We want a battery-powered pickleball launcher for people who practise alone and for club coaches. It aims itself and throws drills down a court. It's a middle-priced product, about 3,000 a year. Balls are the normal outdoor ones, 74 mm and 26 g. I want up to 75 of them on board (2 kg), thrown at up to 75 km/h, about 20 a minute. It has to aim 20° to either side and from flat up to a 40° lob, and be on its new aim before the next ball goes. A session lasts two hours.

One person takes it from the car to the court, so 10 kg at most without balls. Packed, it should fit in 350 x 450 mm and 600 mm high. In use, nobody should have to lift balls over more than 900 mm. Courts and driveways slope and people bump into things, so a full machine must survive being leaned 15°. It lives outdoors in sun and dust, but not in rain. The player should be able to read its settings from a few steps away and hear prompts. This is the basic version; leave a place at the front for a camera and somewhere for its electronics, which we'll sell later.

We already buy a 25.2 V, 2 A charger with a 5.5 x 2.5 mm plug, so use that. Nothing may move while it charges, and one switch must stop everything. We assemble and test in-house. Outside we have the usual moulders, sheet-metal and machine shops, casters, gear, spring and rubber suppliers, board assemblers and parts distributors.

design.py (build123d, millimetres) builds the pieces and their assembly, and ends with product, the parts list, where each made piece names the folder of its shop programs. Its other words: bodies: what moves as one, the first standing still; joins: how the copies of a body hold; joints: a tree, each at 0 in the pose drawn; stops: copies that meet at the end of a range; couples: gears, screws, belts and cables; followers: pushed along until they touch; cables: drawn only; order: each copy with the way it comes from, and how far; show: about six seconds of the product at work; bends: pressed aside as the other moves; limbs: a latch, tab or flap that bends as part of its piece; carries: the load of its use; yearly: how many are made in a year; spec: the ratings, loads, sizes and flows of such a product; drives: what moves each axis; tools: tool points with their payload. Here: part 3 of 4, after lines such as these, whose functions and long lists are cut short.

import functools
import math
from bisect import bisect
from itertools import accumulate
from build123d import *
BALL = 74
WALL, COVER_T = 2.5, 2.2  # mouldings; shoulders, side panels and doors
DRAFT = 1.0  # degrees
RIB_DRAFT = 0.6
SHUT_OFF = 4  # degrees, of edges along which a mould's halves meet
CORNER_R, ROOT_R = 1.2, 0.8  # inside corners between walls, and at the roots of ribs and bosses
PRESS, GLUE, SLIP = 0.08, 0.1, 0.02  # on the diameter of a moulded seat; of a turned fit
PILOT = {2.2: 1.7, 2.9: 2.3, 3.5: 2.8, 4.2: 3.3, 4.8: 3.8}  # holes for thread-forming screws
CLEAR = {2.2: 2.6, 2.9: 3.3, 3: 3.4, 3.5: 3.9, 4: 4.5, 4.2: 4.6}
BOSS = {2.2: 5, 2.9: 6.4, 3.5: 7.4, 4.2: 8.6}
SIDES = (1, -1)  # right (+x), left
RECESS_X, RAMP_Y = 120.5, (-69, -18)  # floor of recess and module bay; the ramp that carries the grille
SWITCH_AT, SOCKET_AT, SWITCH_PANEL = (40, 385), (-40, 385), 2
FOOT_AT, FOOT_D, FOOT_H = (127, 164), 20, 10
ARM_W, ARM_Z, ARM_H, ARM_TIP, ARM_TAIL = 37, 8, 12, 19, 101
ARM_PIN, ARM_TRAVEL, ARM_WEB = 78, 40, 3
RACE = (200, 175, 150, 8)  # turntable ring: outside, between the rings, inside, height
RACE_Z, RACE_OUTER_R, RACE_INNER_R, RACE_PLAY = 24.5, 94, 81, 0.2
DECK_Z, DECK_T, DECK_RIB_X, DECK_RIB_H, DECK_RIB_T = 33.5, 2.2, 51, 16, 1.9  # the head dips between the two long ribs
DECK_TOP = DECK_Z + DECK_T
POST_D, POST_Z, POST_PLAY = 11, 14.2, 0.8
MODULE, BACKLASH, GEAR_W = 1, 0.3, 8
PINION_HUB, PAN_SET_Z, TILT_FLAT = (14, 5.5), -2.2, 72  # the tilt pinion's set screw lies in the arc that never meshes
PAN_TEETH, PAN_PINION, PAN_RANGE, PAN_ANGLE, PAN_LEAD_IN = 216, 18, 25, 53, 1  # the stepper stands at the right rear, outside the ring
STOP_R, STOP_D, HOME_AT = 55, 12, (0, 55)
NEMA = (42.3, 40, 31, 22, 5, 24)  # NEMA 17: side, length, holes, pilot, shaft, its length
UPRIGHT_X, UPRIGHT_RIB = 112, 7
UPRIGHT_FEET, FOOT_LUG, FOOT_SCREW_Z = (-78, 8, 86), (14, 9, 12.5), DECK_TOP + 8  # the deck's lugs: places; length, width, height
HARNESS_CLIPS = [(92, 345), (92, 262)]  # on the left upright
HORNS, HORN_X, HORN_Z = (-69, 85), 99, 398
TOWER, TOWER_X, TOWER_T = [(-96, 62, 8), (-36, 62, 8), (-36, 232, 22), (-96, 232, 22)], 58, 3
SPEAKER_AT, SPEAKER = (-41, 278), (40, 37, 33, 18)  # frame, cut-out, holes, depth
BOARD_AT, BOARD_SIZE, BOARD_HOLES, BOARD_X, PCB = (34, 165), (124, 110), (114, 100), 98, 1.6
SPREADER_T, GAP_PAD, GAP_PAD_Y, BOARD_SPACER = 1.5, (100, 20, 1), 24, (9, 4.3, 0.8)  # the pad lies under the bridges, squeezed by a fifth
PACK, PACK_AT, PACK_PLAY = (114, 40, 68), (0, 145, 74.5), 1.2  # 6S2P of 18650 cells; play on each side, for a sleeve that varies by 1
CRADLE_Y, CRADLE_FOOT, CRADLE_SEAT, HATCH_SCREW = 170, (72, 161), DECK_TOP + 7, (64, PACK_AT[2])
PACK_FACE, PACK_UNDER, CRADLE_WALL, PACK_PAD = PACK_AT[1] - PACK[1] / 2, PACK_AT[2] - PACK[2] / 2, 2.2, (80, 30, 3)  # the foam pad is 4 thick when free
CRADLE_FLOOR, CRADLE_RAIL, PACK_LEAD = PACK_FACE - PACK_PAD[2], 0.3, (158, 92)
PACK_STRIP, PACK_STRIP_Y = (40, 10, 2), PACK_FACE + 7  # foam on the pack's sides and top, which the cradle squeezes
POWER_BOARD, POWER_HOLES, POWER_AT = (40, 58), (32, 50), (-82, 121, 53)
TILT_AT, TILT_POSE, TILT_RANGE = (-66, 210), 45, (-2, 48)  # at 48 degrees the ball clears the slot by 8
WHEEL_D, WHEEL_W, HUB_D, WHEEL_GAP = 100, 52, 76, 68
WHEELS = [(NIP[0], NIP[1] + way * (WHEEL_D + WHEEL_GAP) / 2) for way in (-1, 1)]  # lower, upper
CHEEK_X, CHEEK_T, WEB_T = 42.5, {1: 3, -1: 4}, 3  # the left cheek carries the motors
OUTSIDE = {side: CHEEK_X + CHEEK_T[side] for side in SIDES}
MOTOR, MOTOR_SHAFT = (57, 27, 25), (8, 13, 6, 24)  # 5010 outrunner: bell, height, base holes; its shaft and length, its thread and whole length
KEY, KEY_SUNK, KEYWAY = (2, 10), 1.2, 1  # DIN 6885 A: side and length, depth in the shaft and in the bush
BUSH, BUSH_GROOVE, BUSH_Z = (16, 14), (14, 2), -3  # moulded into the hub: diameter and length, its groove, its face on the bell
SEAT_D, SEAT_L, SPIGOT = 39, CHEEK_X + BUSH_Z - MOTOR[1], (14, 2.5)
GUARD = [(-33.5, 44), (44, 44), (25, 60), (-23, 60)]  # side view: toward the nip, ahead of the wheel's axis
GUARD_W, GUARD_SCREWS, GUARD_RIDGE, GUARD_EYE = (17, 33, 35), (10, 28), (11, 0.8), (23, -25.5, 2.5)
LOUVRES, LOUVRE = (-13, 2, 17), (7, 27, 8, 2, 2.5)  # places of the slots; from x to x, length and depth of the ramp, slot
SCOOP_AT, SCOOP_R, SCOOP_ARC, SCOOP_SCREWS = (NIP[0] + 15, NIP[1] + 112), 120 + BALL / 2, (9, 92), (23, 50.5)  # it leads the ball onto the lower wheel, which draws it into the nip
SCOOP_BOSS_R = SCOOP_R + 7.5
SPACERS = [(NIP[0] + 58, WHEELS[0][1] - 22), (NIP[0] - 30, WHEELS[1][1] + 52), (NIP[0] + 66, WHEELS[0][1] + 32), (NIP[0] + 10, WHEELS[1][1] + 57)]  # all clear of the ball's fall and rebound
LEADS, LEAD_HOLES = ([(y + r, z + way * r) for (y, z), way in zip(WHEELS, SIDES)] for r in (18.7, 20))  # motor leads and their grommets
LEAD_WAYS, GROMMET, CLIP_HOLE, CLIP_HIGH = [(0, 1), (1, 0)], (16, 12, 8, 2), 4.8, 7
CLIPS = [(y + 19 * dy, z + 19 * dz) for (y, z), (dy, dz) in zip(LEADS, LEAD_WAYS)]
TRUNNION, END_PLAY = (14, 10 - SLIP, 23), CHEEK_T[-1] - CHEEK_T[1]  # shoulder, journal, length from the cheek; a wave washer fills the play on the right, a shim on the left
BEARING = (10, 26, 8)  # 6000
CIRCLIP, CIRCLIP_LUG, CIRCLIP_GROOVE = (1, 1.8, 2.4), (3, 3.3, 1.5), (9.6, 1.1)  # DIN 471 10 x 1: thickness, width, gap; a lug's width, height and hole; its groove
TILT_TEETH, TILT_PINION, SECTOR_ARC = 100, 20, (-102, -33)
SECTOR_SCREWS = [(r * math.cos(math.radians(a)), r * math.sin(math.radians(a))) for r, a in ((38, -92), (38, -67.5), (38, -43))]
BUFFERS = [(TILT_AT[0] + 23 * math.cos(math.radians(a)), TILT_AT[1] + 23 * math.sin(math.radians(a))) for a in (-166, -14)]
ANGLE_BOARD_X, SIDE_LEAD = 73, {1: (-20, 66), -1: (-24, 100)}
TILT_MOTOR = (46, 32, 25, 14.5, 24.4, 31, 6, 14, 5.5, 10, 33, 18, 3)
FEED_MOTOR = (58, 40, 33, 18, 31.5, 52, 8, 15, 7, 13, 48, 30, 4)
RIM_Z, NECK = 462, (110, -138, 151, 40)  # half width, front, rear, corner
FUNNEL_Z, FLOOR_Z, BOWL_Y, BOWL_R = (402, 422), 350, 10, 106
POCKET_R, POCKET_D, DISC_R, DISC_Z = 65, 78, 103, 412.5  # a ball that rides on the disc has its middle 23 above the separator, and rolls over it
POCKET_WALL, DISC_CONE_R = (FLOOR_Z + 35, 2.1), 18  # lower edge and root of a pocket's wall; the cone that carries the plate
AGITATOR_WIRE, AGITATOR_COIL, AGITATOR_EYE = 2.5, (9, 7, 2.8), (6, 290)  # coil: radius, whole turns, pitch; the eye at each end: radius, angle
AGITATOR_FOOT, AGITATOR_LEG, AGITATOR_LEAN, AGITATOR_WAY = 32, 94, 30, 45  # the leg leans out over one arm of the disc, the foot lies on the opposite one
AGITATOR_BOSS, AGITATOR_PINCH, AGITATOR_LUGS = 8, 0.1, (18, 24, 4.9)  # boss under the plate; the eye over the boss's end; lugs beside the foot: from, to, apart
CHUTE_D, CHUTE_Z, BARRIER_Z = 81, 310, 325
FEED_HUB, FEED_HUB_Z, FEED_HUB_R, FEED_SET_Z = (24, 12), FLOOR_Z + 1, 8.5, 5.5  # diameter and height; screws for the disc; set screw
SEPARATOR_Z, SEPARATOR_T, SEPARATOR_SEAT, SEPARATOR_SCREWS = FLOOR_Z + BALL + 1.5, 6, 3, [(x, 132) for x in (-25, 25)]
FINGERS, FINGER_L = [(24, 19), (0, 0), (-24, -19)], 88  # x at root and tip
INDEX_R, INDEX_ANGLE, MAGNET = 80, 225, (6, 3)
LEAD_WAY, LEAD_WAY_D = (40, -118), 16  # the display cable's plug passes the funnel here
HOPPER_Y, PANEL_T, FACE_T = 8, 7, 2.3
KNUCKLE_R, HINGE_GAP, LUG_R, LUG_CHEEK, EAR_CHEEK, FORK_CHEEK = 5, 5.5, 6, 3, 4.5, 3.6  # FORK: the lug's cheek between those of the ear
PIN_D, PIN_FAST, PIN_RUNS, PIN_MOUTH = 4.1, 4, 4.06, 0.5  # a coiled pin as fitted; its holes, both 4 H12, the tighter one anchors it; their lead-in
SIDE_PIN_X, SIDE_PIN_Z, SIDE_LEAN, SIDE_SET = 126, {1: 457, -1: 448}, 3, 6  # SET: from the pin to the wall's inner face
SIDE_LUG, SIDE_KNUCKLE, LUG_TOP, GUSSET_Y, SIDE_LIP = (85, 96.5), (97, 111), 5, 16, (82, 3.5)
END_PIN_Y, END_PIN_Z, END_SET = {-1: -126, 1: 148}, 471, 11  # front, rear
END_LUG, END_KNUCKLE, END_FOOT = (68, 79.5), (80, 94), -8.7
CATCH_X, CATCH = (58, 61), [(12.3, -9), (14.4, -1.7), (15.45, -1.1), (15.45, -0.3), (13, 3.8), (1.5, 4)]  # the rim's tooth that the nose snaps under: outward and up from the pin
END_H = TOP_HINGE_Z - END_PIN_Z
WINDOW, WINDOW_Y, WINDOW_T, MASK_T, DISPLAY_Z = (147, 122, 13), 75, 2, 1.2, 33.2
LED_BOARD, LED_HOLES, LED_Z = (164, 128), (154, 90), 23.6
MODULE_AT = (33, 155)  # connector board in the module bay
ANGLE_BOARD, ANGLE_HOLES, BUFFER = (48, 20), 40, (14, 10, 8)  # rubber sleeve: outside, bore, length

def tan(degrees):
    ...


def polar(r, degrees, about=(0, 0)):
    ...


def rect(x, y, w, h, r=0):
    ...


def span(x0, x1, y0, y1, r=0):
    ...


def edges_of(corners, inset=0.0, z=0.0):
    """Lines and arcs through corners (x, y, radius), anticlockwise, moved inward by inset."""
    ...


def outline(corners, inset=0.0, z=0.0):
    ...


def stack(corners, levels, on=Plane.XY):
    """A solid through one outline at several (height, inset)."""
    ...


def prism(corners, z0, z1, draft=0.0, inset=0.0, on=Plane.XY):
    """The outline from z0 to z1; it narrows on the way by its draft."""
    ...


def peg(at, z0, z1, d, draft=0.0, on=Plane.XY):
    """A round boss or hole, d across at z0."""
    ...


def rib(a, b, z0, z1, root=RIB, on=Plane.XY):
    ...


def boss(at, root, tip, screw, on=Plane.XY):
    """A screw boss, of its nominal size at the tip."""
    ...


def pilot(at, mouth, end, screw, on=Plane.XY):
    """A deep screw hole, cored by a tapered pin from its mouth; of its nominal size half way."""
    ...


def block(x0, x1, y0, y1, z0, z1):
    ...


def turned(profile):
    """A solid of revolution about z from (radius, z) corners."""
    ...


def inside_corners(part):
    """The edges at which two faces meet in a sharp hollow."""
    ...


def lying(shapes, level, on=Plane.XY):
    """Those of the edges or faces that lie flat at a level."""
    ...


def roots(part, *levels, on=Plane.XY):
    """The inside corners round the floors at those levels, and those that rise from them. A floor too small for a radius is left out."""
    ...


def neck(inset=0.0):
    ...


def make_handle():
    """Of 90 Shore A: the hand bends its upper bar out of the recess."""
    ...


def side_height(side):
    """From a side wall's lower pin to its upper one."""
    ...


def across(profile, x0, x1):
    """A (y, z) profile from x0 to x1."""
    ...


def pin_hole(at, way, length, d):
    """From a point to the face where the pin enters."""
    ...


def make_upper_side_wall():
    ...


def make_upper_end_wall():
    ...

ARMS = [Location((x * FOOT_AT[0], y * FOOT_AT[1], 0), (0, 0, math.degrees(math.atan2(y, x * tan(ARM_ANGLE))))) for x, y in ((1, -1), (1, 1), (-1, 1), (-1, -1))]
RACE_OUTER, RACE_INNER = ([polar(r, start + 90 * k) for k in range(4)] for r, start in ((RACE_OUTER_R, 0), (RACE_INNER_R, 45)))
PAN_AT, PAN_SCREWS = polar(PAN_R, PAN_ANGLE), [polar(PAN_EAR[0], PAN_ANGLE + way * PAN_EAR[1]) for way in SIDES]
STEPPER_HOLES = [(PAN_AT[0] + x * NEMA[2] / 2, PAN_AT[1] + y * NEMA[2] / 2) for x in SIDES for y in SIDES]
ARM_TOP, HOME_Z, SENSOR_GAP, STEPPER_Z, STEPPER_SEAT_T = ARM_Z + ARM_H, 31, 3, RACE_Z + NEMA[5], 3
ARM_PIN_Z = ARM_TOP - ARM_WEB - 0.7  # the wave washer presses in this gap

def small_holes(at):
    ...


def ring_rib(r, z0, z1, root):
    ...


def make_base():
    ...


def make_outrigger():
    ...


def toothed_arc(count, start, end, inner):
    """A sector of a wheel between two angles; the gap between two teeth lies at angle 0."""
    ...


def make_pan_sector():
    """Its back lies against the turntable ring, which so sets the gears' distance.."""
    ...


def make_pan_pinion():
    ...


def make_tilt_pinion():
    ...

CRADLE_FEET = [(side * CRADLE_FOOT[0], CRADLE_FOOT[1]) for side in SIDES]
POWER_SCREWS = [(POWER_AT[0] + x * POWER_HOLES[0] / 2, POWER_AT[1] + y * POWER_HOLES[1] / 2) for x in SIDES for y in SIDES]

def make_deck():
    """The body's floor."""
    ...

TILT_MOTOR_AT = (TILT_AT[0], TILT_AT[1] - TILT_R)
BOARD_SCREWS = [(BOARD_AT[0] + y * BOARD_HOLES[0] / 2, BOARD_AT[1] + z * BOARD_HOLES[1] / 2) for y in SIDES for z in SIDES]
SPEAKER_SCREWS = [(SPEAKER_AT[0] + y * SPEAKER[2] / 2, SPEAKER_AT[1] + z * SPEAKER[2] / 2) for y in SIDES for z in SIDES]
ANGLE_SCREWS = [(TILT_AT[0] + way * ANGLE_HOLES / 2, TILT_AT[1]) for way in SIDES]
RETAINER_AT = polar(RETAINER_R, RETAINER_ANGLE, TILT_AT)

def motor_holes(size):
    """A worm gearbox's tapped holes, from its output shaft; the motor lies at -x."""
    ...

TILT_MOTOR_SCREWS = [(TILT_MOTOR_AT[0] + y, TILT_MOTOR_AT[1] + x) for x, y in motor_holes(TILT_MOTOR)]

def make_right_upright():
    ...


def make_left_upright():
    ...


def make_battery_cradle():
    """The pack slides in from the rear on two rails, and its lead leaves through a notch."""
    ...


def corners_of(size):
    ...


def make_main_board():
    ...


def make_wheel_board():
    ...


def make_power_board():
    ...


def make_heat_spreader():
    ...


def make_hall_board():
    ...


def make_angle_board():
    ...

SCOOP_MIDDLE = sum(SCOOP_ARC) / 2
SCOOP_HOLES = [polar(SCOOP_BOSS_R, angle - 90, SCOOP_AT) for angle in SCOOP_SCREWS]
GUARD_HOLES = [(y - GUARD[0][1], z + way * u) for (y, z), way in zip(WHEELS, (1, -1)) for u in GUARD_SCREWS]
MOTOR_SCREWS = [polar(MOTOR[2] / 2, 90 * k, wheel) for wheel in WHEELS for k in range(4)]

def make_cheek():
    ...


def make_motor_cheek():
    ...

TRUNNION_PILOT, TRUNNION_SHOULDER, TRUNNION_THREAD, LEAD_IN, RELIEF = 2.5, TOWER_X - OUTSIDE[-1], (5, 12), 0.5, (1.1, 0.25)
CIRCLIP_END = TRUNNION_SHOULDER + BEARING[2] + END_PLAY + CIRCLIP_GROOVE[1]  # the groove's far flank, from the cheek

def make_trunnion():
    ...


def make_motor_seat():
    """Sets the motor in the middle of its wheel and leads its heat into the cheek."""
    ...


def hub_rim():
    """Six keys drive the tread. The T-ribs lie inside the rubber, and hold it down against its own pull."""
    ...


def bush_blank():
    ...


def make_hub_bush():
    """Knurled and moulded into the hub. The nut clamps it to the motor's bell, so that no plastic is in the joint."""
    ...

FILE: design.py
def make_hub():
    top, boss_d = BUSH_Z + BUSH[1] - 0.5, BUSH[0] + 6
    with BuildPart() as hub:
        add(hub_rim())
        add([peg((0, 0), way * WEB_T / 2, way * WHEEL_W, HUB_D - 5, -RIB_DRAFT) for way in SIDES], mode=Mode.SUBTRACT)
        add(peg((0, 0), 0, top, boss_d, RIB_DRAFT))
        with PolarLocations(0, 6, 30):
            add(rib((boss_d / 2 - 1, 0), (HUB_D / 2 - 2, 0), 0, top - 2, 1.8))
        fillet(roots(hub.part, WEB_T / 2, -WEB_T / 2), CORNER_R)
        add(Pos(0, 0, BUSH_Z) * bush_blank(), mode=Mode.SUBTRACT)
        with PolarLocations(23, 6):
            Hole(6.5)  # cooling air
    return hub.part


def make_tread():
    half, r = WHEEL_W / 2, WHEEL_D / 2
    with BuildPart() as tread:
        add(turned([(30, -half), (r - 1.6, -half, 3.5), (r, -13), (r, 13), (r - 1.6, half, 3.5), (30, half)]))
        add(hub_rim(), mode=Mode.SUBTRACT)
    return tread.part


def guard_cap(inset):
    """The guard's faceted crown, and the skirts below its chamfers."""
    crown, edge, skirt = GUARD_W
    base = GUARD[0][1]
    slope = lambda a, b: (a[0] + (a[0] - b[0]) * 24 / (b[1] - a[1]), base - 24)
    side_view = [slope(GUARD[0], GUARD[3]), slope(GUARD[1], GUARD[2]), *GUARD[2:]]
    levels = [(-skirt + inset, 15 + inset / 3), (-edge + 0.7 * inset, 6.5 + 0.8 * inset), (-crown + 0.2 * inset, inset)]
    return stack(side_view, levels + [(-x, d) for x, d in levels[::-1]], Plane.YZ)


def louvres(inset):
    """The ramps that sink into the crown toward each slot."""
    (x0, x1, ramp, deep, slot), (crown, edge, _), top, grown = LOUVRE, GUARD_W, GUARD[2][1], 0.7 * inset
    fall = lambda x: max(x - crown, 0) * 6.5 / (edge - crown)
    floor = lambda d: [(x, top - fall(x) - d - inset) for x in (x0 - grown + d / 2, crown, x1 + grown - d / 4)]
    section = lambda way, u, d: Plane.XZ * outline([(way * x, z) for x, z in (*floor(d), (x1 + grown + 1, top + 2), (x0 - grown - 1.4, top + 2))], 0, -u)
    return [Solid.make_loft([section(way, u - ramp - slot / 2, -0.1), section(way, u - slot / 2, deep), section(way, u + slot / 2 + grown, deep)], ruled=True) for way in SIDES for u in LOUVRES]


def make_guard():
    base, top, (_, edge, skirt), (x0, x1, _, _, slot) = GUARD[0][1], GUARD[2][1], GUARD_W, LOUVRE
    with BuildPart() as guard:
        add(guard_cap(0))
        add(prism(span(-GUARD_RIDGE[0] / 2, GUARD_RIDGE[0] / 2, GUARD[3][0] + 0.5, GUARD[2][0] - 0.5), top, top + GUARD_RIDGE[1], 50))
        add([peg((u, base), way * (edge - 2), way * CHEEK_X, BOSS[2.9], on=Plane.YZ) for way in SIDES for u in GUARD_SCREWS])
        add([guard_cap(2.2).cut(*louvres(2.2)), block(-edge - 3, edge + 3, -100, 100, 0, base).cut(*(peg((u, base), way * (skirt - 2.2), way * CHEEK_X, BOSS[2.9], on=Plane.YZ) for way in SIDES for u in GUARD_SCREWS))], mode=Mode.SUBTRACT)
        add([*louvres(0), *(prism(span(way * (x0 + 2), way * (x1 - 1.5), u - slot / 2, u + slot / 2), 40, 65) for way in SIDES for u in LOUVRES)], mode=Mode.SUBTRACT)
        add([peg((way * GUARD_EYE[0], GUARD_EYE[1]), 40, 65, GUARD_EYE[2]) for way in SIDES], mode=Mode.SUBTRACT)  # the eyes beside the lip
        add([peg((u, base), way * (edge + 0.5), way * 50, PILOT[2.9], on=Plane.YZ) for way in SIDES for u in GUARD_SCREWS], mode=Mode.SUBTRACT)
    return guard.part

def make_scoop_half():
    """Half of the curved guide that turns a falling ball into the nip."""
    sweep, wall = SCOOP_ARC[1] - SCOOP_ARC[0], CHEEK_X - WALL
    bosses = [polar(SCOOP_BOSS_R, way * (SCOOP_SCREWS[1] - SCOOP_SCREWS[0])) for way in (-1, 0, 1)]
    lean = wall * tan(RIB_DRAFT)
    with BuildPart() as half:
        add(turned([(SCOOP_R - 44, wall), (SCOOP_R - lean, wall, CORNER_R), (SCOOP_R + lean, 0), (SCOOP_R + lean + 1.8, 0), (SCOOP_R + 2 * lean + 1.8, CHEEK_X), (SCOOP_R - 44, CHEEK_X)]))
        add(prism([(0, 0), polar(300, -sweep / 2), polar(300, sweep / 2)], CHEEK_X, 0, RIB_DRAFT), mode=Mode.INTERSECT)
        add([boss(at, CHEEK_X, CHEEK_X - 14, 3.5) for at in bosses] + [rib(at, [v * (SCOOP_R + 1.5) / SCOOP_BOSS_R for v in at], CHEEK_X, CHEEK_X - 14, 2.4) for at in bosses])
        add([pilot(at, CHEEK_X, CHEEK_X - 14, 3.5) for at in bosses], mode=Mode.SUBTRACT)
    return half.part


SECTOR_LIFT, SECTOR_PHASE = 1.5, TILT_POSE - 90


def make_tilt_sector():
    root, top = MODULE * (TILT_TEETH / 2 - 1.25), SECTOR_LIFT + GEAR_W
    with BuildPart() as sector:
        extrude(Pos(0, 0, SECTOR_LIFT) * Rot(0, 0, SECTOR_PHASE) * toothed_arc(TILT_TEETH, *(a - SECTOR_PHASE for a in SECTOR_ARC), 8), GEAR_W, (0, 0, 1))
        flanks = [rib((0, 0), polar(root, a), top, SECTOR_LIFT, 6.5) for a in (SECTOR_ARC[0] + 3, SECTOR_ARC[1] - 1.2)]
        add(peg((0, 0), top - WALL, 0, 2 * (root - 2), -DRAFT).cut(*flanks), mode=Mode.SUBTRACT)
        add([peg((0, 0), top, 0, TRUNNION[0] + 5.4, RIB_DRAFT), *(boss(at, top, 0, 2.9) for at in SECTOR_SCREWS)])
        add([peg((0, 0), 0, top, TRUNNION[0] + 0.2), *(peg(at, 0, top, PILOT[2.9]) for at in SECTOR_SCREWS)], mode=Mode.SUBTRACT)
    return sector.part


# ---- Feeder

DROP_AT, INDEX_AT = (0, BOWL_Y + POCKET_R), polar(INDEX_R, INDEX_ANGLE, (0, BOWL_Y))
FEED_SCREWS = [(-x, BOWL_Y + y) for x, y in motor_holes(FEED_MOTOR)]
WELLS = [(side * HORN_X, y) for side in SIDES for y in HORNS]
BARRIER_X, FLOOR_UNDER, KEY_HOLE = CHUTE_D / 2 + 4.5, FLOOR_Z - WALL, (BOWL_Y, FEED_HUB_Z + FEED_SET_Z, 7)
FUNNEL_LIFT, BOWL_CORNER_R = 1.8, 2  # the funnel's inner face over its outer one; the radius round floor and funnel


def tub(inset, lift):
    """Round at the disc, flaring to the neck."""
    low, high, r = FUNNEL_Z[0] + lift, FUNNEL_Z[1] + lift, BOWL_R + WALL - inset
    lean = (RIM_Z - high) * tan(DRAFT)
    square = edges_of(neck(inset + lean), 0, high)
    on_circle = lambda p: Vector(0, BOWL_Y, low) + Vector(p.X, p.Y - BOWL_Y).normalized() * r
    circle = [Edge.make_three_point_arc(*(on_circle(edge @ t) for t in (0, 0.5, 1))) for edge in square]
    funnel = Solid.make_loft([Wire(circle), Wire(square), outline(neck(inset), 0, RIM_Z + bool(inset))], ruled=True)
    return funnel.fuse(peg((0, BOWL_Y), low, FLOOR_UNDER + inset, 2 * r, DRAFT)).clean()


def rim_notch():
    """The left wall hinges lower, and folds through here."""
    return prism(span(-200, -85, HOPPER_Y - 124, HOPPER_Y + 124), SIDE_PIN_Z[-1] + LUG_TOP, 500, -SHUT_OFF)


def side_lugs(side):
    top, tip, found = SIDE_PIN_Z[side] + LUG_TOP, SIDE_PIN_X + SIDE_SET + PANEL_T - 1, []
    side_view = prism([(side * x, top - z) for x, z in ((100, 0), (tip, 0), (tip - 0.1, 4), (SIDE_PIN_X + 4, 11), (100, 12))], -200, 200, on=Plane.XZ)
    for way in SIDES:
        edge = span(side * (NECK[0] - 3), side * (tip + 2), HOPPER_Y + way * SIDE_LUG[0], HOPPER_Y + way * SIDE_LUG[1])
        core = span(side * (NECK[0] + 0.5), side * (tip - 2.5), HOPPER_Y + way * (SIDE_LUG[0] + LUG_CHEEK), HOPPER_Y + way * (SIDE_LUG[1] - LUG_CHEEK))
        found.append((prism(edge, top, top - 13, DRAFT) & side_view) - prism(core, top - WALL, top - 14, -DRAFT))
        middle, pin = HOPPER_Y + way * sum(SIDE_KNUCKLE) / 2, SIDE_PIN_Z[side]
        fork = [(side * x, pin + z, r) for x, z, r in ((100, LUG_TOP, 0), (SIDE_PIN_X + 5.5, LUG_TOP, 0), (SIDE_PIN_X + 5, -6, 4), (100, -7, 0))]
        found.append(prism(span(side * (NECK[0] - 3), side * (tip + 2), middle - FORK_CHEEK / 2, middle + FORK_CHEEK / 2), top, top - 13, RIB_DRAFT) & prism(fork, -200, 200, on=Plane.XZ))
    return found


def side_lug_ribs():
    """They lead the walls' push from the side lugs down into the funnel."""
    places = [HOPPER_Y + way * y for way in SIDES for y in (SIDE_LUG[0] + 1.5, SIDE_LUG[1] - 1.5, sum(SIDE_KNUCKLE) / 2)]
    side_view = lambda side: [(side * (NECK[0] + x), z) for x, z in ((0, SIDE_PIN_Z[side] + 1), (-12, SIDE_PIN_Z[side] - 14), (-12, FUNNEL_Z[0]), (0, FUNNEL_Z[0]))]  # sloped, under the folded walls
    return [prism(rect(side * (NECK[0] - 5), y, 12, 2, 0.5), SIDE_PIN_Z[side] + 2, FUNNEL_Z[0], -RIB_DRAFT) & prism(side_view(side), -200, 200, on=Plane.XZ) for side in SIDES for y in places]


def end_lugs(way):
    """Above the rim, on each side: two cheeks that stop the wall, a third in its ear, and the tooth. Their ribs down to the funnel, and their gussets outside."""
    pin, above, ribs, gussets, middle = END_PIN_Y[way], [], [], [], sum(END_KNUCKLE) / 2
    stop, fork = ([(-LUG_R - 3, -70), (-LUG_R, LUG_R, 5), (4, LUG_R, 3), (reach, -5), (reach, -70)] for reach in (END_SET, LUG_R + 2))
    cheeks = [(END_LUG[0], END_LUG[0] + LUG_CHEEK - 0.3, stop), (END_LUG[1] - LUG_CHEEK + 0.3, END_LUG[1], stop), (middle - FORK_CHEEK / 2 + 0.3, middle + FORK_CHEEK / 2 - 0.3, fork),
              (CATCH_X[0] + 0.3, CATCH_X[1] - 0.3, [(CATCH[-1][0] - 4, -70), *CATCH[::-1], (CATCH[0][0], -70)])]
    for side in SIDES:
        for x0, x1, side_view in cheeks:
            plan_view, reach = span(side * x0, side * x1, pin - 30, pin + 30), side_view[-1][0]
            cheek = prism(plan_view, END_PIN_Z + LUG_R, FUNNEL_Z[0], -RIB_DRAFT, 0.1 if side_view is stop else -0.15) & across([(pin + way * c[0], END_PIN_Z + c[1], *c[2:]) for c in side_view], -100, 100)
            above.append(cheek & block(-100, 100, -200, 200, RIM_Z, 500))
            ribs.append(cheek)
            gusset = [(pin + way * y, RIM_Z - z) for y, z in ((-5, 0), (reach, 0), (reach, 1), (-5, min(reach, END_SET) + 3))]
            if way > 0 or side_view is not stop:
                gussets.append(prism(plan_view, RIM_Z, RIM_Z - 18, RIB_DRAFT, -0.06 if side_view is stop else -0.31) & across(gusset, -100, 100))
    return above, ribs, gussets


def rim_pins():
    """Where the eight lower hinge pins lie: their inner end, and the way out."""
    sides = [((side * SIDE_PIN_X, HOPPER_Y + way * SIDE_LUG[0], SIDE_PIN_Z[side]), (0, way, 0)) for side in SIDES for way in SIDES]
    return sides + [((side * END_LUG[0], END_PIN_Y[way], END_PIN_Z), (side, 0, 0)) for way in (-1, 1) for side in SIDES]


RIM_PIN_L, RIM_HOLE_L = END_KNUCKLE[1] - END_LUG[0], (sum(END_KNUCKLE) + FORK_CHEEK) / 2 - END_LUG[0]


def make_feeder_bowl():
    front, rear, room = end_lugs(-1), end_lugs(1), tub(WALL, FUNNEL_LIFT)
    room, within = room.fillet(BOWL_CORNER_R, lying(room.edges(), FLOOR_Z) + lying(room.edges(), FUNNEL_Z[1] + FUNNEL_LIFT)), tub(WALL / 2, FUNNEL_LIFT / 2).solid()
    too_low = lambda p: p.Y > BOWL_Y + BOWL_R and not END_LUG[0] - 2 < abs(p.X) < END_LUG[1] + 2  # the other ribs at the rear have no room for a radius
    pads = [prism(span(side * (CHUTE_D / 2 + 0.5), side * (BARRIER_X + 0.2), DROP_AT[1] - 4, DROP_AT[1] + 4), FLOOR_UNDER + 1, BARRIER_Z - 5, RIB_DRAFT, -0.07) for side in SIDES]
    with BuildPart() as bowl:
        add(tub(0, 0))
        fillet(lying(bowl.edges(), FUNNEL_Z[0]), CORNER_R)
        add([*side_lugs(1), *side_lugs(-1), *front[2], *rear[2], *pads, *(peg(at, HORN_Z, FUNNEL_Z[1], 12.4, -DRAFT) for at in WELLS), peg(DROP_AT, CHUTE_Z, FLOOR_UNDER + 1, CHUTE_D + 4, -RIB_DRAFT)])
        add([boss(at, FLOOR_UNDER + 1, FLOOR_UNDER - SENSOR_GAP, 2.2) for at in small_holes(INDEX_AT)])
        fillet(lying(inside_corners(bowl.part), FLOOR_UNDER), CORNER_R)
        rests = [part for x, y in SEPARATOR_SCREWS for part in (boss((x, y), FUNNEL_Z[0], SEPARATOR_Z, 2.9), rib((x, y), (x, y - 7), FUNNEL_Z[0], SEPARATOR_Z, 2.2))]
        add(room.cut(*front[1], *rear[1], *side_lug_ribs(), *rests), mode=Mode.SUBTRACT)
        fillet([edge for edge in inside_corners(bowl.part) if within.is_inside(edge @ 0.5) and not too_low(edge @ 0.5)], ROOT_R)
        add(peg(KEY_HOLE[:2], 5 - BOWL_R, -5 - BOWL_R, KEY_HOLE[2], on=Plane.YZ), mode=Mode.SUBTRACT)  # for the key to the hub's set screw
        add(front[0] + rear[0])
        add(prism(span(-10, 10, NECK[2] - 1, END_PIN_Y[1] + CATCH[2][0]), RIM_Z, RIM_Z - WALL))  # lip under the rear wall, which takes the gate
        add(peg(DROP_AT, FLOOR_Z, FLOOR_Z + BOWL_CORNER_R, CHUTE_D - 1, -RIB_DRAFT), mode=Mode.SUBTRACT)
        add([rim_notch(), peg(DROP_AT, FLOOR_Z, CHUTE_Z - 1, CHUTE_D - 1, -RIB_DRAFT), *(peg(at, HORN_Z + WALL, 430, 7.8, -DRAFT) for at in WELLS)], mode=Mode.SUBTRACT)
        holes = [(WELLS, CLEAR[3.5]), ([LEAD_WAY], LEAD_WAY_D)]
        add([peg(at, 390, 430, d) for places, d in holes for at in places] + [pilot(at, SEPARATOR_Z, SEPARATOR_Z - 9, 2.9) for at in SEPARATOR_SCREWS], mode=Mode.SUBTRACT)
        holes = [(FEED_SCREWS, CLEAR[4]), ([(0, BOWL_Y)], FEED_MOTOR[9] + 0.3), (small_holes(INDEX_AT), PILOT[2.2])]
        add([peg(at, 335, 355, d) for places, d in holes for at in places], mode=Mode.SUBTRACT)
        add([pin_hole(at, way, RIM_HOLE_L, PIN_FAST) for at, way in rim_pins()] + [peg((DROP_AT[1], BARRIER_Z), -50, 50, 3 + GLUE, on=Plane.YZ)], mode=Mode.SUBTRACT)
    return bowl.part


DISC_FOOT, HUB_TOP, DISC_SCREWS = FLOOR_Z + 3, FEED_HUB_Z + FEED_HUB[1], [polar(FEED_HUB_R, 45 + 90 * k) for k in range(4)]
AGITATOR_SEAT, AGITATOR_SCREW = Plane((0, 0, DISC_Z + COVER_T - DISC_FOOT), x_dir=(*polar(1, AGITATOR_WAY), 0), z_dir=(0, 0, 1)), (-AGITATOR_FOOT, 0)


def make_feed_hub():
    """Takes the gearmotor's torque by an M4 set screw on the shaft's flat, and passes it on through four M3 screws.."""
    with BuildPart() as hub:
        Cylinder(FEED_HUB[0] / 2, FEED_HUB[1], align=(Align.CENTER, Align.CENTER, Align.MIN))
        chamfer(hub.edges().group_by(Axis.Z)[-1], LEAD_IN)
        Hole((FEED_MOTOR[6] + SLIP) / 2)
        with Locations(*DISC_SCREWS):
            Hole(1.5)
        add([peg((0, 0), 0, 0.4, FEED_MOTOR[6] + 0.8, 45), peg((0, FEED_SET_Z), 0, FEED_HUB[0], 4, on=Plane.YZ)], mode=Mode.SUBTRACT)
    return hub.part


def make_feed_disc():
    """Four deep pockets, one ball in each."""
    plate, seat, skirt, magnet = DISC_Z - DISC_FOOT, HUB_TOP - DISC_FOOT, FEED_HUB[0] / 2 + 0.15, polar(INDEX_R, INDEX_ANGLE)
    (edge, root), reach, top = POCKET_WALL, DISC_CONE_R, plate + COVER_T
    (near, far, apart), spigot, under = AGITATOR_LUGS, AGITATOR_WIRE - AGITATOR_PINCH, -COVER_T - AGITATOR_BOSS
    wall = ring_rib((POCKET_D + root) / 2, plate, edge - DISC_FOOT, root) & prism(span(-60, 18, -60, 60), plate, 0, DRAFT)
    with BuildPart() as disc:
        with BuildSketch(Plane.XY.offset(plate)) as star:
            Circle(DISC_R)
            with PolarLocations(POCKET_R, 4):
                Circle(POCKET_D / 2, mode=Mode.SUBTRACT)
            with PolarLocations(DISC_R, 4):
                Rectangle(40, 64, mode=Mode.SUBTRACT)
            fillet(star.vertices(), 3)
        extrude(amount=COVER_T)
        with PolarLocations(POCKET_R, 4):
            add(wall)
        add([turned([(skirt + 0.15, 0), (skirt + 2.4, 0), (skirt + 2.6, seat + 3), (reach + 1, plate + 1), (0, plate + 1), (0, seat), (skirt, seat)]), peg(magnet, 0, plate + 1, 9.2, -DRAFT)])
        add(turned([(0, seat + 3), (skirt + 0.3, seat + 3), (reach - 1, top), (0, top)]), mode=Mode.SUBTRACT)
        add([boss(AGITATOR_SCREW, 0, end, 4.2, AGITATOR_SEAT) for end in (spigot, under)])
        add([rib((-near, y), (-far, y), 0, AGITATOR_WIRE, COVER_T, AGITATOR_SEAT) for y in (AGITATOR_EYE[0] + way * apart / 2 for way in SIDES)])  # they keep the agitator from turning on its screw
        add(pilot(AGITATOR_SCREW, spigot, under, 4.2, AGITATOR_SEAT), mode=Mode.SUBTRACT)
        add([peg(at, seat - 1, seat + 4, CLEAR[3]) for at in DISC_SCREWS] + [peg(magnet, -1, MAGNET[1], MAGNET[0] + GLUE), peg(magnet, MAGNET[1], top + 1, 5.2, -DRAFT)], mode=Mode.SUBTRACT)
    return disc.part


def make_agitator():
    """A spring tine that turns with the disc and breaks the bridges that balls build in the neck. It gives way to a wedged ball, and lies down under the folded walls.."""
    (radius, turns, pitch), (eye_r, eye_angle), rise = AGITATOR_COIL, AGITATOR_EYE, 90 - AGITATOR_LEAN
    side_view = Plane((0, eye_r, radius + AGITATOR_WIRE / 2), x_dir=(0, 0, -1), z_dir=(0, -1, 0))
    coil, along = side_view * Edge.make_helix(pitch, pitch * (turns + rise / 360), radius), side_view.y_dir.rotate(Axis.Y, -rise)
    with BuildPart() as agitator:
        with BuildLine() as path:
            add(coil)
            foot, leg = Line(coil @ 0, coil @ 0 - side_view.y_dir * AGITATOR_FOOT), Line(coil @ 1, coil @ 1 + along * AGITATOR_LEG)
            for end, inward in ((foot, side_view.z_dir), (leg, side_view.z_dir.cross(along))):
                add(Edge.make_circle(eye_r, Plane(end @ 1 + inward * eye_r, x_dir=-inward, z_dir=(end % 1).cross(inward)), 0, eye_angle))
        wire = path.wire()
        with BuildSketch(Plane(wire @ 0, z_dir=wire % 0)):
            Circle(AGITATOR_WIRE / 2)
        sweep(path=wire)
    return agitator.part


SEPARATOR_HOLES = [(x, y - DROP_AT[1]) for x, y in SEPARATOR_SCREWS]


def make_separator():
    """Three fingers of 70 Shore D over the drop hole, so that only the ball in the pocket falls. Each gives way in any direction, with 0.1 N a mm, to a ball that is caught half in a pocket.."""
    half, y = SEPARATOR_T / 2, SEPARATOR_HOLES[0][1]
    finger = turned([(0, -2), (half - 0.1, -2), (half - 0.1, FINGER_L, half - 0.5), (0, FINGER_L)])
    with BuildPart() as separator:
        add(stack(rect(0, y, 66, 14, 4), [(0, half * tan(DRAFT)), (half, 0), (SEPARATOR_T, half * tan(DRAFT))]))
        add([Plane((root, y - 7, half), z_dir=(tip - root, -FINGER_L, 0)) * finger for root, tip in FINGERS])
        add([part for at in SEPARATOR_HOLES for part in (peg(at, SEPARATOR_SEAT, 10, 7.6, -DRAFT), peg(at, 0, 10, CLEAR[2.9]))], mode=Mode.SUBTRACT)
        add([prism(rect(x, y, 14, 8, 1), SEPARATOR_SEAT, 10, -DRAFT) for x in (-9.5, 9.5)], mode=Mode.SUBTRACT)
    return separator.part


# ---- Bought parts

@functools.cache
def make_screw(d, length, kind="TAPPING"):
    head, high = {"TAPPING": (1.9 * d, 0.83 * d), "ISO7380": (1.9 * d, 0.55 * d), "ISO7045": (1.87 * d, 0.8 * d)}[kind]
    tip, point = (0.1 * d, 0.8 * d) if kind == "TAPPING" else (0.38 * d, 0.12 * d)
    with BuildPart() as screw:
        add(turned([(0, -length), (tip, -length), (d / 2, point - length), (d / 2, 0), (head / 2, 0), (head / 2, high * (0.15 if kind == "ISO7380" else 0.55)), (0.32 * head, high), (0, high)]))
        with BuildSketch(Plane.XY.offset(high)):
            if kind == "ISO7380":
                RegularPolygon(0.32 * d, 6, major_radius=False)
            else:
                Rectangle(d, 0.22 * d)
                Rectangle(0.22 * d, d)
        extrude(amount=-0.55 * high, mode=Mode.SUBTRACT)
    return screw.part


def make_set_screw(d, length):
    with BuildPart() as screw:
        add(turned([(0, -length), (0.38 * d, -length), (d / 2, 0.12 * d - length), (d / 2, 0), (0, 0)]))
        with BuildSketch():
            RegularPolygon(d / 4, 6, major_radius=False)
        extrude(amount=-0.65 * d, mode=Mode.SUBTRACT)
    return screw.part


@functools.cache
def make_ring(outside, bore, high):
    """Washers, sleeves and bearing rings, standing on z = 0."""
    with BuildPart() as ring:
        with BuildSketch():
            Circle(outside / 2)
            if bore:
                Circle(bore / 2, mode=Mode.SUBTRACT)
        extrude(amount=high)
    return ring.part


def make_circlip():
    (thick, wide, gap), (lug_w, lug_h, hole), inner = CIRCLIP, CIRCLIP_LUG, CIRCLIP_GROOVE[0] / 2
    with BuildPart() as ring:
        with BuildSketch():
            with Locations((0, 0.2 * wide)):
                Circle(inner + 0.8 * wide)  # off centre: the ring thins toward its lugs
            Rectangle(gap + 2 * lug_w, inner + 2 * lug_h, align=(Align.CENTER, Align.MAX))
            Circle(inner + lug_h, mode=Mode.INTERSECT)
            Circle(inner, mode=Mode.SUBTRACT)
            Rectangle(gap, inner + 2 * lug_h, align=(Align.CENTER, Align.MAX), mode=Mode.SUBTRACT)
            with Locations((0, -inner - lug_h / 3)), GridLocations(gap + lug_w, 0, 2, 1):
                Circle(hole / 2, mode=Mode.SUBTRACT)
        extrude(amount=thick)
    return ring.part


def make_spring_pin(length):
    return turned([(1.2, 0), (1.7, 0), (PIN_D / 2, 0.7), (PIN_D / 2, length - 0.7), (1.7, length), (1.2, length)])  # ISO 8751, as fitted: it is 4.2 to 4.4 when free


def make_foot():
    with BuildPart() as foot:
        add(turned([(1.6, 0), (FOOT_D / 2, 0), (FOOT_D / 2 - 1.5, -FOOT_H, 1), (4.5, -FOOT_H), (4.5, -2.8), (1.6, -2.8)]))
    return foot.part


def make_race_ring(outside, bore, holes):
    with BuildPart() as ring:
        add(make_ring(outside, bore, RACE[3]))
        with Locations(*holes):
            Hole(2)
    return ring.part


def make_stepper():
    side, length, pitch, pilot, shaft, _ = NEMA
    with BuildPart() as motor:
        Box(side, side, length, align=(Align.CENTER, Align.CENTER, Align.MAX))
        chamfer(motor.edges().filter_by(Axis.Z), 4.5)
        Cylinder(pilot / 2, 2, align=(Align.CENTER, Align.CENTER, Align.MIN))
        add(block(-8, 8, -side / 2 - 5, 0, -length, 9 - length))  # socket for its lead
        with Locations((0, 0, 2)):
            Hole(shaft / 2 + 0.1, 10)
        with GridLocations(pitch, pitch, 2, 2):
            Hole(1.5, 4.5)
    return motor.part


def make_d_shaft(d, inside, out, flat, flat_length):
    with BuildPart() as shaft:
        add(peg((0, 0), -inside, out, d))
        chamfer(shaft.edges().group_by(Axis.Z)[-1], 0.3)
        add(block(flat - d / 2, d, -d, d, out - flat_length, out), mode=Mode.SUBTRACT)
    return shaft.part


def make_gearmotor(size):
    length, width, high, end, can, can_length, shaft, _, _, bush, _, _, thread = size
    back = end - length - can_length
    with BuildPart() as motor:
        add(prism(span(end - length, end, -width / 2, width / 2, 3), -high, 0))
        add([peg((0, -high / 2), back, end - length, can, on=Plane.YZ), peg((0, -high / 2), back - 2.4, back, 0.4 * can, on=Plane.YZ), peg((0, 0), 0, 0.8, bush)])
        add([block(back - 6, back, way * 0.33 * can - 0.25, way * 0.33 * can + 0.25, -high / 2 - 1.4, -high / 2 + 1.4) for way in SIDES])  # tags
        Hole(shaft / 2 + 0.05)
        with Locations(*motor_holes(size)):
            Hole(thread / 2, thread + 2)
    return motor.part


def make_wheel_stator():
    _, high, holes = MOTOR
    with BuildPart() as stator:
        add(turned([(5.1, 0), (24.5, 0), (24.5, 4), (10, 4), (10, 5), (24, 5), (24, 9), (25, 9), (25, 19), (24, 19), (24, high - 6), (5.1, high - 6)]))
        with PolarLocations(holes / 2, 4):
            Cylinder(1.5, 8, mode=Mode.SUBTRACT)
    return stator.part


def make_key():
    with BuildPart() as key:
        with BuildSketch(Plane.YZ):
            SlotOverall(KEY[1], KEY[0], rotation=90)
        extrude(amount=KEY[0])
    return key.part


KEY_PLACE = Pos(MOTOR_SHAFT[0] / 2 - KEY_SUNK, 0, MOTOR[1] + MOTOR_SHAFT[1] / 2)


def make_wheel_rotor():
    (bell, high, _), (shaft, plain, thread, whole) = MOTOR, MOTOR_SHAFT
    end = [(shaft / 2, high), (shaft / 2, high + plain - 0.4), (shaft / 2 - 0.4, high + plain), (thread / 2, high + plain), (thread / 2, high + whole - 0.6), (thread / 2 - 0.6, high + whole), (0, high + whole)]
    with BuildPart() as rotor:
        add(turned([(0, 0.5), (5, 0.5), (5, high - 5.5), (9, high - 5.5), (9, high - 2.5), (25.25, high - 2.5), (25.25, 4.5), (bell / 2, 4.5), (bell / 2, high - 1), (9, high - 1), (9, high), *end]))
        add(KEY_PLACE * make_key(), mode=Mode.SUBTRACT)
        with PolarLocations(17.5, 6):
            Hole(6)
    return rotor.part


def make_lock_nut():
    """ISO 7040 M6."""
    with BuildPart() as nut:
        with BuildSketch():
            RegularPolygon(5, 6, major_radius=False)
        extrude(amount=5.2)
        add(peg((0, 0), 5.2, 7, 9.4, 21))
        Hole(3)
    return nut.part


def make_standoff():
    with BuildPart() as standoff:
        with BuildSketch():
            RegularPolygon(4, 6, major_radius=False)
        extrude(amount=CHEEK_X, both=True)
        add([peg((0, 0), way * CHEEK_X, way * (CHEEK_X - 10), 4) for way in SIDES], mode=Mode.SUBTRACT)
    return standoff.part


def make_pad(size):
    with BuildPart() as pad:
        with BuildSketch():
            RectangleRounded(*size[:2], 2)
        extrude(amount=size[2])
    return pad.part


def make_speaker():
    frame, cut, holes, deep = SPEAKER
    with BuildPart() as speaker:
        add([prism(rect(0, 0, frame, frame, 3.5), 0, 1), turned([(0, 0), (cut / 2 - 0.5, 0), (12, -8), (15, -8), (15, -deep), (0, -deep)])])
        add(turned([(0, 2), (16, 2), (16, 1), (6, -4), (0, -2)]), mode=Mode.SUBTRACT)
        with GridLocations(holes, holes, 2, 2):
            Hole(1.6)
    return speaker.part


def make_pack():
    with BuildPart() as pack:
        Box(*PACK)
        fillet(pack.edges().filter_by(Axis.Y), 9)
        add(block(-25, 25, 0, PACK[1] / 2 + 4, -8, 8) - block(-24, 24, PACK[1] / 2, PACK[1] / 2 + 3, -9, 9))  # strap to pull it out by
    return pack.part


def make_grommet():
    flange, hole, bore, lip, panel = GROMMET[0] / 2, GROMMET[1] / 2, GROMMET[2] / 2, GROMMET[3], CHEEK_T[-1]
    return turned([(bore, lip), (flange, lip, 1), (flange, 0), (hole, 0), (hole, -panel), (hole + 1, -panel), (hole - 0.5, -panel - lip), (bore, -panel - lip)])


def make_cable_clip():
    barb = -CHEEK_T[-1] - 0.05
    with BuildPart() as clip:
        add(turned([(0, barb - 3), (1.5, barb - 3), (CLIP_HOLE / 2 + 0.4, barb), (CLIP_HOLE / 2, barb), (CLIP_HOLE / 2, 0), (4, 0), (3.5, CLIP_HIGH - 2.5), (0, CLIP_HIGH - 2.5)]))
        add(peg((0, CLIP_HIGH), -1.8, 1.8, 6.2, on=Plane.YZ))
        add(peg((0, CLIP_HIGH), -5, 5, 4.1, on=Plane.YZ), mode=Mode.SUBTRACT)
    return clip.part


def make_cable_tie():
    with BuildPart() as tie:
        add([peg((0, 0), -1.25, 1.25, 5.7), block(2.2, 6, -1.5, 1.5, -2, 2)])
        Hole(1.8)
    return tie.part


def make_switch():
    with BuildPart() as switch:
        add(turned([(0, -17), (11.45, -17), (11.45, -4.5), (11.9, -3), (11.9, -SWITCH_PANEL - 0.05), (11.45, -SWITCH_PANEL - 0.05), (11.45, 0), (13, 0), (12.4, 2.2), (0, 2.2)]))
        add([peg((0, 0), 2, 6, 19.2) & across([(-10, 2), (10, 2), (10, 6), (0, 3), (-10, 2.6)], -10, 10), *(block(-3.15, 3.15, y - 0.4, y + 0.4, -25, -16) for y in (-3.5, 3.5))])
    return switch.part


def make_socket():
    with BuildPart() as socket:
        add(turned([(0, -14), (6, -14), (6, 0), (6.9, 0), (6.9, 2), (3.15, 2), (3.15, -8), (1.2, -8), (1.2, 0), (0, 0)]))
        add([block(-1.1, 1.1, y - 0.2, y + 0.2, -18.5, -13) for y in (0, -4, 4)])  # pin, sleeve, and the contact that the plug opens
    return socket.part


def make_socket_nut():
    with BuildPart() as nut:
        with BuildSketch():
            RegularPolygon(7, 6, major_radius=False)
            Circle(6, mode=Mode.SUBTRACT)
        extrude(amount=4.3)
    return nut.part


def make_diode():
    with BuildPart() as diode:
        add([turned([(0, 0), (1.9, 0), (1.9, 1), (1.5, 1), (1.5, 5.3, 1.4), (0, 5.3)]), *(block(way * 1, way * 1.5, -0.25, 0.25, -4, 0) for way in SIDES)])
    return diode.part


def make_ball():
    """An outdoor pickleball: forty holes on a Fibonacci spiral."""
    ways = [Vector(*polar(math.sqrt(1 - z * z), 137.5 * k), z) for k, z in ((k, 1 - (k + 0.5) / 20) for k in range(40))]
    with BuildPart() as ball:
        Sphere(BALL / 2)
        Sphere(BALL / 2 - 1.8, mode=Mode.SUBTRACT)
        add([Solid.make_cylinder(3.5, 6, Plane(way * (BALL / 2 - 4), z_dir=way)) for way in ways], mode=Mode.SUBTRACT)
    return ball.part


# ---- Assembly

X, Y, Z = Vector(1, 0, 0), Vector(0, 1, 0), Vector(0, 0, 1)


def facing(point, way, x=None):
    """A place whose z points along way."""
    return Location(Plane(point, x_dir=x or (Y if abs(Vector(way).X) > 0.9 else X), z_dir=way))


def on_flat(shaft, flat, length, z):
    """The place of a set screw whose tip bears on a shaft's flat."""
    return facing((flat - shaft / 2 + length, 0, z), X)


def sideways(side, x, at, inward=False):
    return facing((side * x, *at), X * (-side if inward else side))


HEAD = Location((0, *TILT_AT), (-TILT_POSE, 0, 0))
LEAN = math.radians(SIDE_LEAN)
LOWER_WALLS = {"right": facing((SIDE_PIN_X, HOPPER_Y, SIDE_PIN_Z[1]), (math.cos(LEAN), 0, -math.sin(LEAN)), Y), "left": facing((-SIDE_PIN_X, HOPPER_Y, SIDE_PIN_Z[-1]), (-math.cos(LEAN), 0, -math.sin(LEAN)), -Y),
               "front": facing((0, END_PIN_Y[-1], END_PIN_Z), -Y, X), "rear": facing((0, END_PIN_Y[1], END_PIN_Z), Y, -X)}
UPPER_WALLS = {name: LOWER_WALLS[name] * Location((0, tall, inner), (-lean, 0, 0)) for name, tall, inner, lean in
               (("right", side_height(1), SIDE_SET, SIDE_LEAN), ("left", side_height(-1), SIDE_SET, SIDE_LEAN), ("front", END_H, END_SET, 0), ("rear", END_H, END_SET, 0))}
DISPLAY = LOWER_WALLS["front"]
STEPPER, PAN_SHAFT = (facing((*PAN_AT, STEPPER_Z), -Z, x) for x in (-X, Vector(*polar(1, PAN_ANGLE))))
PAN_GEAR = PAN_SHAFT * Pos(0, 0, NEMA[5] - GEAR_W)
TILT_DRIVE = facing((TOWER_X + TOWER_T, *TILT_MOTOR_AT), -X, Z)
TILT_SHAFT = TILT_DRIVE * Rot(0, 0, TILT_FLAT)
TILT_GEAR = TILT_SHAFT * Pos(0, 0, TILT_MOTOR[7] - GEAR_W)
FEED_DRIVE = facing((0, BOWL_Y, FLOOR_UNDER), Z, -X)
FEED_GEAR = FEED_DRIVE * Pos(0, 0, FEED_HUB_Z - FLOOR_UNDER)
MAIN_BOARD = facing((BOARD_X, *BOARD_AT), -X, -Y)
WHEEL_BOARD = facing((SPREADER_T + BOARD_SPACER[2] - BOARD_X, *BOARD_AT), X, Y)
HOME_BOARD, INDEX_BOARD = Pos(*HOME_AT, DECK_TOP + SENSOR_GAP), facing((*INDEX_AT, FLOOR_UNDER - SENSOR_GAP), -Z, -X)
SENSOR_BOARD, MODULE_BOARD, DISPLAY_BOARD = sideways(-1, ANGLE_BOARD_X, TILT_AT), sideways(1, RECESS_X + 2, MODULE_AT), DISPLAY * Pos(0, WINDOW_Y, LED_Z)
POWER_PLACE = Pos(*POWER_AT)
AGITATOR = Pos(0, BOWL_Y, DISC_FOOT) * Location(AGITATOR_SEAT)
SCOOP_WAY = Vector(0, *polar(1, SCOOP_MIDDLE - 90))

if __name__ == "__main__":
    outrigger, foot, trunnion, seat, bush, hub, tread, guard, scoop = make_outrigger(), make_foot(), make_trunnion(), make_motor_seat(), make_hub_bush(), make_hub(), make_tread(), make_guard(), make_scoop_half()
    stator, rotor, standoff, hall_board, diode, upper_side, upper_end, handle = make_wheel_stator(), make_wheel_rotor(), make_standoff(), make_hall_board(), make_diode(), make_upper_side_wall(), make_upper_end_wall(), make_handle()
    short_pin, long_pin, magnet, grommet, clip = make_spring_pin(RIM_PIN_L), make_spring_pin(40), make_ring(MAGNET[0], 0, MAGNET[1]), make_grommet(), make_cable_clip()
    assembly = Compound(children=[
        Location() * make_base(),  # Base-1
        *[arm * Pos(0, 0, ARM_Z) * outrigger for arm in ARMS],  # Outrigger
        *[arm * Pos(0, 0, FOOT_H) * foot for arm in ARMS],  # Foot
        *[arm * facing((0, 0, FOOT_H - 2.8), -Z) * make_screw(2.9, 9.5) for arm in ARMS],  # Foot screw
        *[arm * Pos(-ARM_PIN, 0, ARM_PIN_Z) * make_ring(12, 6.4, 0.9) for arm in ARMS],  # Wave washer
        *[arm * Pos(-ARM_PIN, 0, ARM_PIN_Z - 1) * make_ring(12, 4.3, 1) for arm in ARMS],  # Outrigger washer
        *[arm * facing((-ARM_PIN, 0, ARM_PIN_Z - 1), -Z) * make_screw(2.9, 9.5) for arm in ARMS],  # Outrigger screw
        Location((0, 0, RACE_Z), (0, 0, PAN_ANGLE)) * make_pan_sector(),  # Pan sector-1
        *[Pos(*at, RACE_Z + WALL) * make_screw(2.9, 9.5) for at in PAN_SCREWS],  # Pan sector screw

        Pos(*HOME_AT, HOME_Z - MAGNET[1]) * magnet,  # Home magnet-1
        Pos(0, 0, RACE_Z) * make_race_ring(RACE[0], RACE[1] + 0.2, RACE_OUTER),  # Race outer ring-1
        Pos(0, 0, DECK_Z - RACE[3]) * make_race_ring(RACE[1] - 0.2, RACE[2], RACE_INNER),  # Race inner ring-1
        *[facing((*at, RACE_Z - 3), -Z) * make_screw(4, 10, "ISO7380") for at in RACE_OUTER],  # Base screw
        Location() * make_deck(),  # Deck-1
        *[Pos(*at, DECK_TOP) * make_screw(4, 10, "ISO7380") for at in RACE_INNER],  # Race screw
        Pos(0, 0, POST_Z - 1.2) * make_ring(15, 5.3, 1.2),  # Post washer-1
        facing((0, 0, POST_Z - 1.2), -Z) * make_screw(4.8, 16),  # Post screw-1
        STEPPER * make_stepper(),  # Pan stepper-1
        PAN_SHAFT * make_d_shaft(NEMA[4], 7, NEMA[5], NEMA[4] - 0.5, 15),  # Pan stepper shaft-1
        PAN_GEAR * make_pan_pinion(),  # Pan pinion-1
        PAN_GEAR * on_flat(NEMA[4], NEMA[4] - 0.5, 5, PAN_SET_Z) * make_set_screw(3, 5),  # Pan set screw-1
        *[facing((*at, STEPPER_Z - STEPPER_SEAT_T), -Z) * make_screw(3, 6, "ISO7380") for at in STEPPER_HOLES],  # Stepper screw
        HOME_BOARD * hall_board,  # Hall board-1
        INDEX_BOARD * hall_board,  # Hall board-2
        *[Pos(*at, DECK_TOP + SENSOR_GAP + PCB) * make_screw(2.2, 6.5) for at in small_holes(HOME_AT)],  # Home sensor screw
        *[facing((*at, FLOOR_UNDER - SENSOR_GAP - PCB), -Z) * make_screw(2.2, 6.5) for at in small_holes(INDEX_AT)],  # Index sensor screw
        Location() * make_battery_cradle(),  # Battery cradle-1
        *[Pos(*at, CRADLE_SEAT + 3) * make_screw(2.9, 9.5) for at in CRADLE_FEET],  # Cradle screw
        facing((0, CRADLE_FLOOR, PACK_AT[2]), Y) * make_pad(PACK_PAD),  # Pack pad-1
        POWER_PLACE * make_power_board(),  # Power board-1
        *[Pos(*at, POWER_AT[2] + PCB) * make_screw(2.9, 9.5) for at in POWER_SCREWS],  # Power board screw
        Pos(*PACK_AT) * make_pack(),  # Battery pack-1
        *[facing((x * PACK[0] / 2, PACK_STRIP_Y, PACK_AT[2] + z * PACK[2] / 2), (x, 0, z), (z, 0, -x)) * make_pad(PACK_STRIP) for x, z in ((1, 0), (0, 1), (-1, 0))],  # Pack strip
        Location() * make_right_upright(),  # Right upright-1
        Location() * make_left_upright(),  # Left upright-1
        *[sideways(side, UPRIGHT_X, (y, FOOT_SCREW_Z)) * make_screw(4.2, 13) for side in SIDES for y in UPRIGHT_FEET],  # Upright screw
        *[facing((WALL + UPRIGHT_RIB - UPRIGHT_X, *at), X, Z) * clip for at in HARNESS_CLIPS],  # Harness clip
        *[sideways(side, TOWER_X, TILT_AT) * make_ring(BEARING[1], 15.3, BEARING[2]) for side in SIDES],  # Bearing outer ring
        *[sideways(side, TOWER_X, TILT_AT) * make_ring(15.1, BEARING[0], BEARING[2]) for side in SIDES],  # Bearing inner ring
        *[sideways(side, TOWER_X, RETAINER_AT, True) * make_ring(12, 4.3, 1) for side in SIDES],  # Bearing washer
        *[sideways(side, TOWER_X - 1, RETAINER_AT, True) * make_screw(2.9, 9.5) for side in SIDES],  # Bearing screw
        TILT_DRIVE * make_gearmotor(TILT_MOTOR),  # Tilt gearmotor-1
        TILT_SHAFT * make_d_shaft(TILT_MOTOR[6], TILT_MOTOR[2], TILT_MOTOR[7], TILT_MOTOR[8], 11),  # Tilt gearmotor shaft-1
        TILT_GEAR * make_tilt_pinion(),  # Tilt pinion-1
        TILT_GEAR * on_flat(TILT_MOTOR[6], TILT_MOTOR[8], 6, GEAR_W / 2) * make_set_screw(3, 6),  # Tilt set screw-1
        *[sideways(1, TOWER_X, at, True) * make_ring(7, 3.2, 0.5) for at in TILT_MOTOR_SCREWS],  # Tilt motor washer
        *[sideways(1, TOWER_X - 0.5, at, True) * make_screw(3, 8, "ISO7380") for at in TILT_MOTOR_SCREWS],  # Tilt motor screw
        *[sideways(1, TOWER_X - 2.5, at, True) * make_ring(*BUFFER) for at in BUFFERS],  # Buffer
        SENSOR_BOARD * make_angle_board(),  # Angle board-1
        *[sideways(-1, ANGLE_BOARD_X + PCB, at) * make_screw(2.2, 6.5) for at in ANGLE_SCREWS],  # Angle board screw
        sideways(1, UPRIGHT_X, SPEAKER_AT) * make_speaker(),  # Speaker-1
        *[sideways(1, UPRIGHT_X + 1, at) * make_screw(2.9, 9.5) for at in SPEAKER_SCREWS],  # Speaker screw
        MAIN_BOARD * make_main_board(),  # Main board-1
        *[sideways(1, BOARD_X - PCB, at, True) * make_screw(2.9, 9.5) for at in BOARD_SCREWS],  # Main board screw
        WHEEL_BOARD * Pos(0, 0, -SPREADER_T - BOARD_SPACER[2]) * make_heat_spreader(),  # Heat spreader-1
        WHEEL_BOARD * Pos(0, GAP_PAD_Y, -BOARD_SPACER[2]) * make_pad(GAP_PAD),  # Gap pad-1
        *[WHEEL_BOARD * Pos(*at, -BOARD_SPACER[2]) * make_ring(*BOARD_SPACER) for at in corners_of(BOARD_HOLES)],  # Board spacer
        WHEEL_BOARD * make_wheel_board(),  # Wheel board-1
        *[WHEEL_BOARD * Pos(*at, PCB) * make_screw(2.9, 13) for at in corners_of(BOARD_HOLES)],  # Wheel board screw
        HEAD * facing((CHEEK_X, 0, 0), X) * make_cheek(),  # Cheek-1
        HEAD * facing((-OUTSIDE[-1], 0, 0), X) * make_motor_cheek(),  # Motor cheek-1
        *[HEAD * sideways(side, OUTSIDE[side], (0, 0)) * trunnion for side in SIDES],  # Trunnion
        HEAD * sideways(1, TOWER_X - END_PLAY, (0, 0)) * make_ring(TRUNNION[0], BEARING[0] + 0.2, END_PLAY),  # Trunnion spring-1
        HEAD * sideways(-1, TOWER_X + BEARING[2], (0, 0)) * make_ring(16, BEARING[0], END_PLAY),  # Trunnion shim-1
        *[HEAD * sideways(side, OUTSIDE[side] + CIRCLIP_END - CIRCLIP[0], (0, 0)) * make_circlip() for side in SIDES],  # Trunnion circlip
        *[HEAD * sideways(side, CHEEK_X, (0, 0), True) * make_ring(15, 5.3, 2) for side in SIDES],  # Trunnion washer
        *[HEAD * sideways(side, CHEEK_X - 2, (0, 0), True) * make_screw(5, 10, "ISO7380") for side in SIDES],  # Trunnion screw
        HEAD * sideways(-1, OUTSIDE[-1] + TRUNNION[2] - MAGNET[1], (0, 0)) * magnet,  # Angle magnet-1
        *[HEAD * sideways(-1, OUTSIDE[-1], at) * grommet for at in LEAD_HOLES],  # Grommet
        *[HEAD * facing((-OUTSIDE[-1], *at), -X, Vector(0, *way)) * clip for at, way in zip(CLIPS, LEAD_WAYS)],  # Cable clip
        HEAD * sideways(1, OUTSIDE[1], (0, 0)) * make_tilt_sector(),  # Tilt sector-1
        *[HEAD * sideways(1, CHEEK_X, at, True) * make_screw(2.9, 9.5) for at in SECTOR_SCREWS],  # Tilt sector screw
        *[HEAD * facing((-CHEEK_X, *at), X) * seat for at in WHEELS],  # Motor seat
        *[HEAD * facing((SEAT_L - CHEEK_X, *at), X) * stator for at in WHEELS],  # Wheel motor stator
        *[HEAD * facing((SEAT_L - CHEEK_X, *at), X) * rotor for at in WHEELS],  # Wheel motor rotor
        *[HEAD * sideways(-1, OUTSIDE[-1], at) * make_screw(3, 20, "ISO7045") for at in MOTOR_SCREWS],  # Wheel motor screw
        *[HEAD * facing((0, *at), X) * hub for at in WHEELS],  # Hub
        *[HEAD * facing((0, *at), X) * tread for at in WHEELS],  # Tread
        *[HEAD * facing((BUSH_Z, *at), X) * bush for at in WHEELS],  # Hub bush
        *[HEAD * facing((SEAT_L - CHEEK_X, *at), X) * KEY_PLACE * make_key() for at in WHEELS],  # Wheel key
        *[HEAD * facing((BUSH_Z + BUSH[1], *at), X) * make_ring(12, 6.4, 1.6) for at in WHEELS],  # Wheel washer
        *[HEAD * facing((BUSH_Z + BUSH[1] + 1.6, *at), X) * make_lock_nut() for at in WHEELS],  # Wheel nut
        *[HEAD * facing((0, *at), -Y, X * way) * guard for at, way in zip(WHEELS, SIDES)],  # Guard
        *[HEAD * sideways(side, OUTSIDE[side], at) * make_screw(2.9, 9.5) for side in SIDES for at in GUARD_HOLES],  # Guard screw
        *[HEAD * facing((0, *SCOOP_AT), X * side, SCOOP_WAY) * scoop for side in SIDES],  # Scoop half
        *[HEAD * sideways(side, OUTSIDE[side], at) * make_screw(3.5, 13) for side in SIDES for at in SCOOP_HOLES],  # Scoop screw
        *[HEAD * facing((0, *at), X) * standoff for at in SPACERS],  # Standoff
        *[HEAD * sideways(side, OUTSIDE[side], at) * make_screw(4, 10, "ISO7380") for side in SIDES for at in SPACERS],  # Standoff screw
        Location() * make_feeder_bowl(),  # Feeder bowl-1
        *[Pos(*at, HORN_Z + WALL) * make_screw(3.5, 13) for at in WELLS],  # Bowl screw
        FEED_DRIVE * make_gearmotor(FEED_MOTOR),  # Feed gearmotor-1
        FEED_DRIVE * make_d_shaft(FEED_MOTOR[6], FEED_MOTOR[2], FEED_MOTOR[7], FEED_MOTOR[8], 12),  # Feed gearmotor shaft-1
        *[Pos(*at, FLOOR_Z) * make_screw(4, 8, "ISO7380") for at in FEED_SCREWS],  # Feed motor screw
        FEED_GEAR * make_feed_hub(),  # Feed hub-1
        FEED_GEAR * on_flat(FEED_MOTOR[6], FEED_MOTOR[8], 8, FEED_SET_Z) * make_set_screw(4, 8),  # Feed set screw-1
        Pos(0, BOWL_Y, DISC_FOOT) * make_feed_disc(),  # Feed disc-1
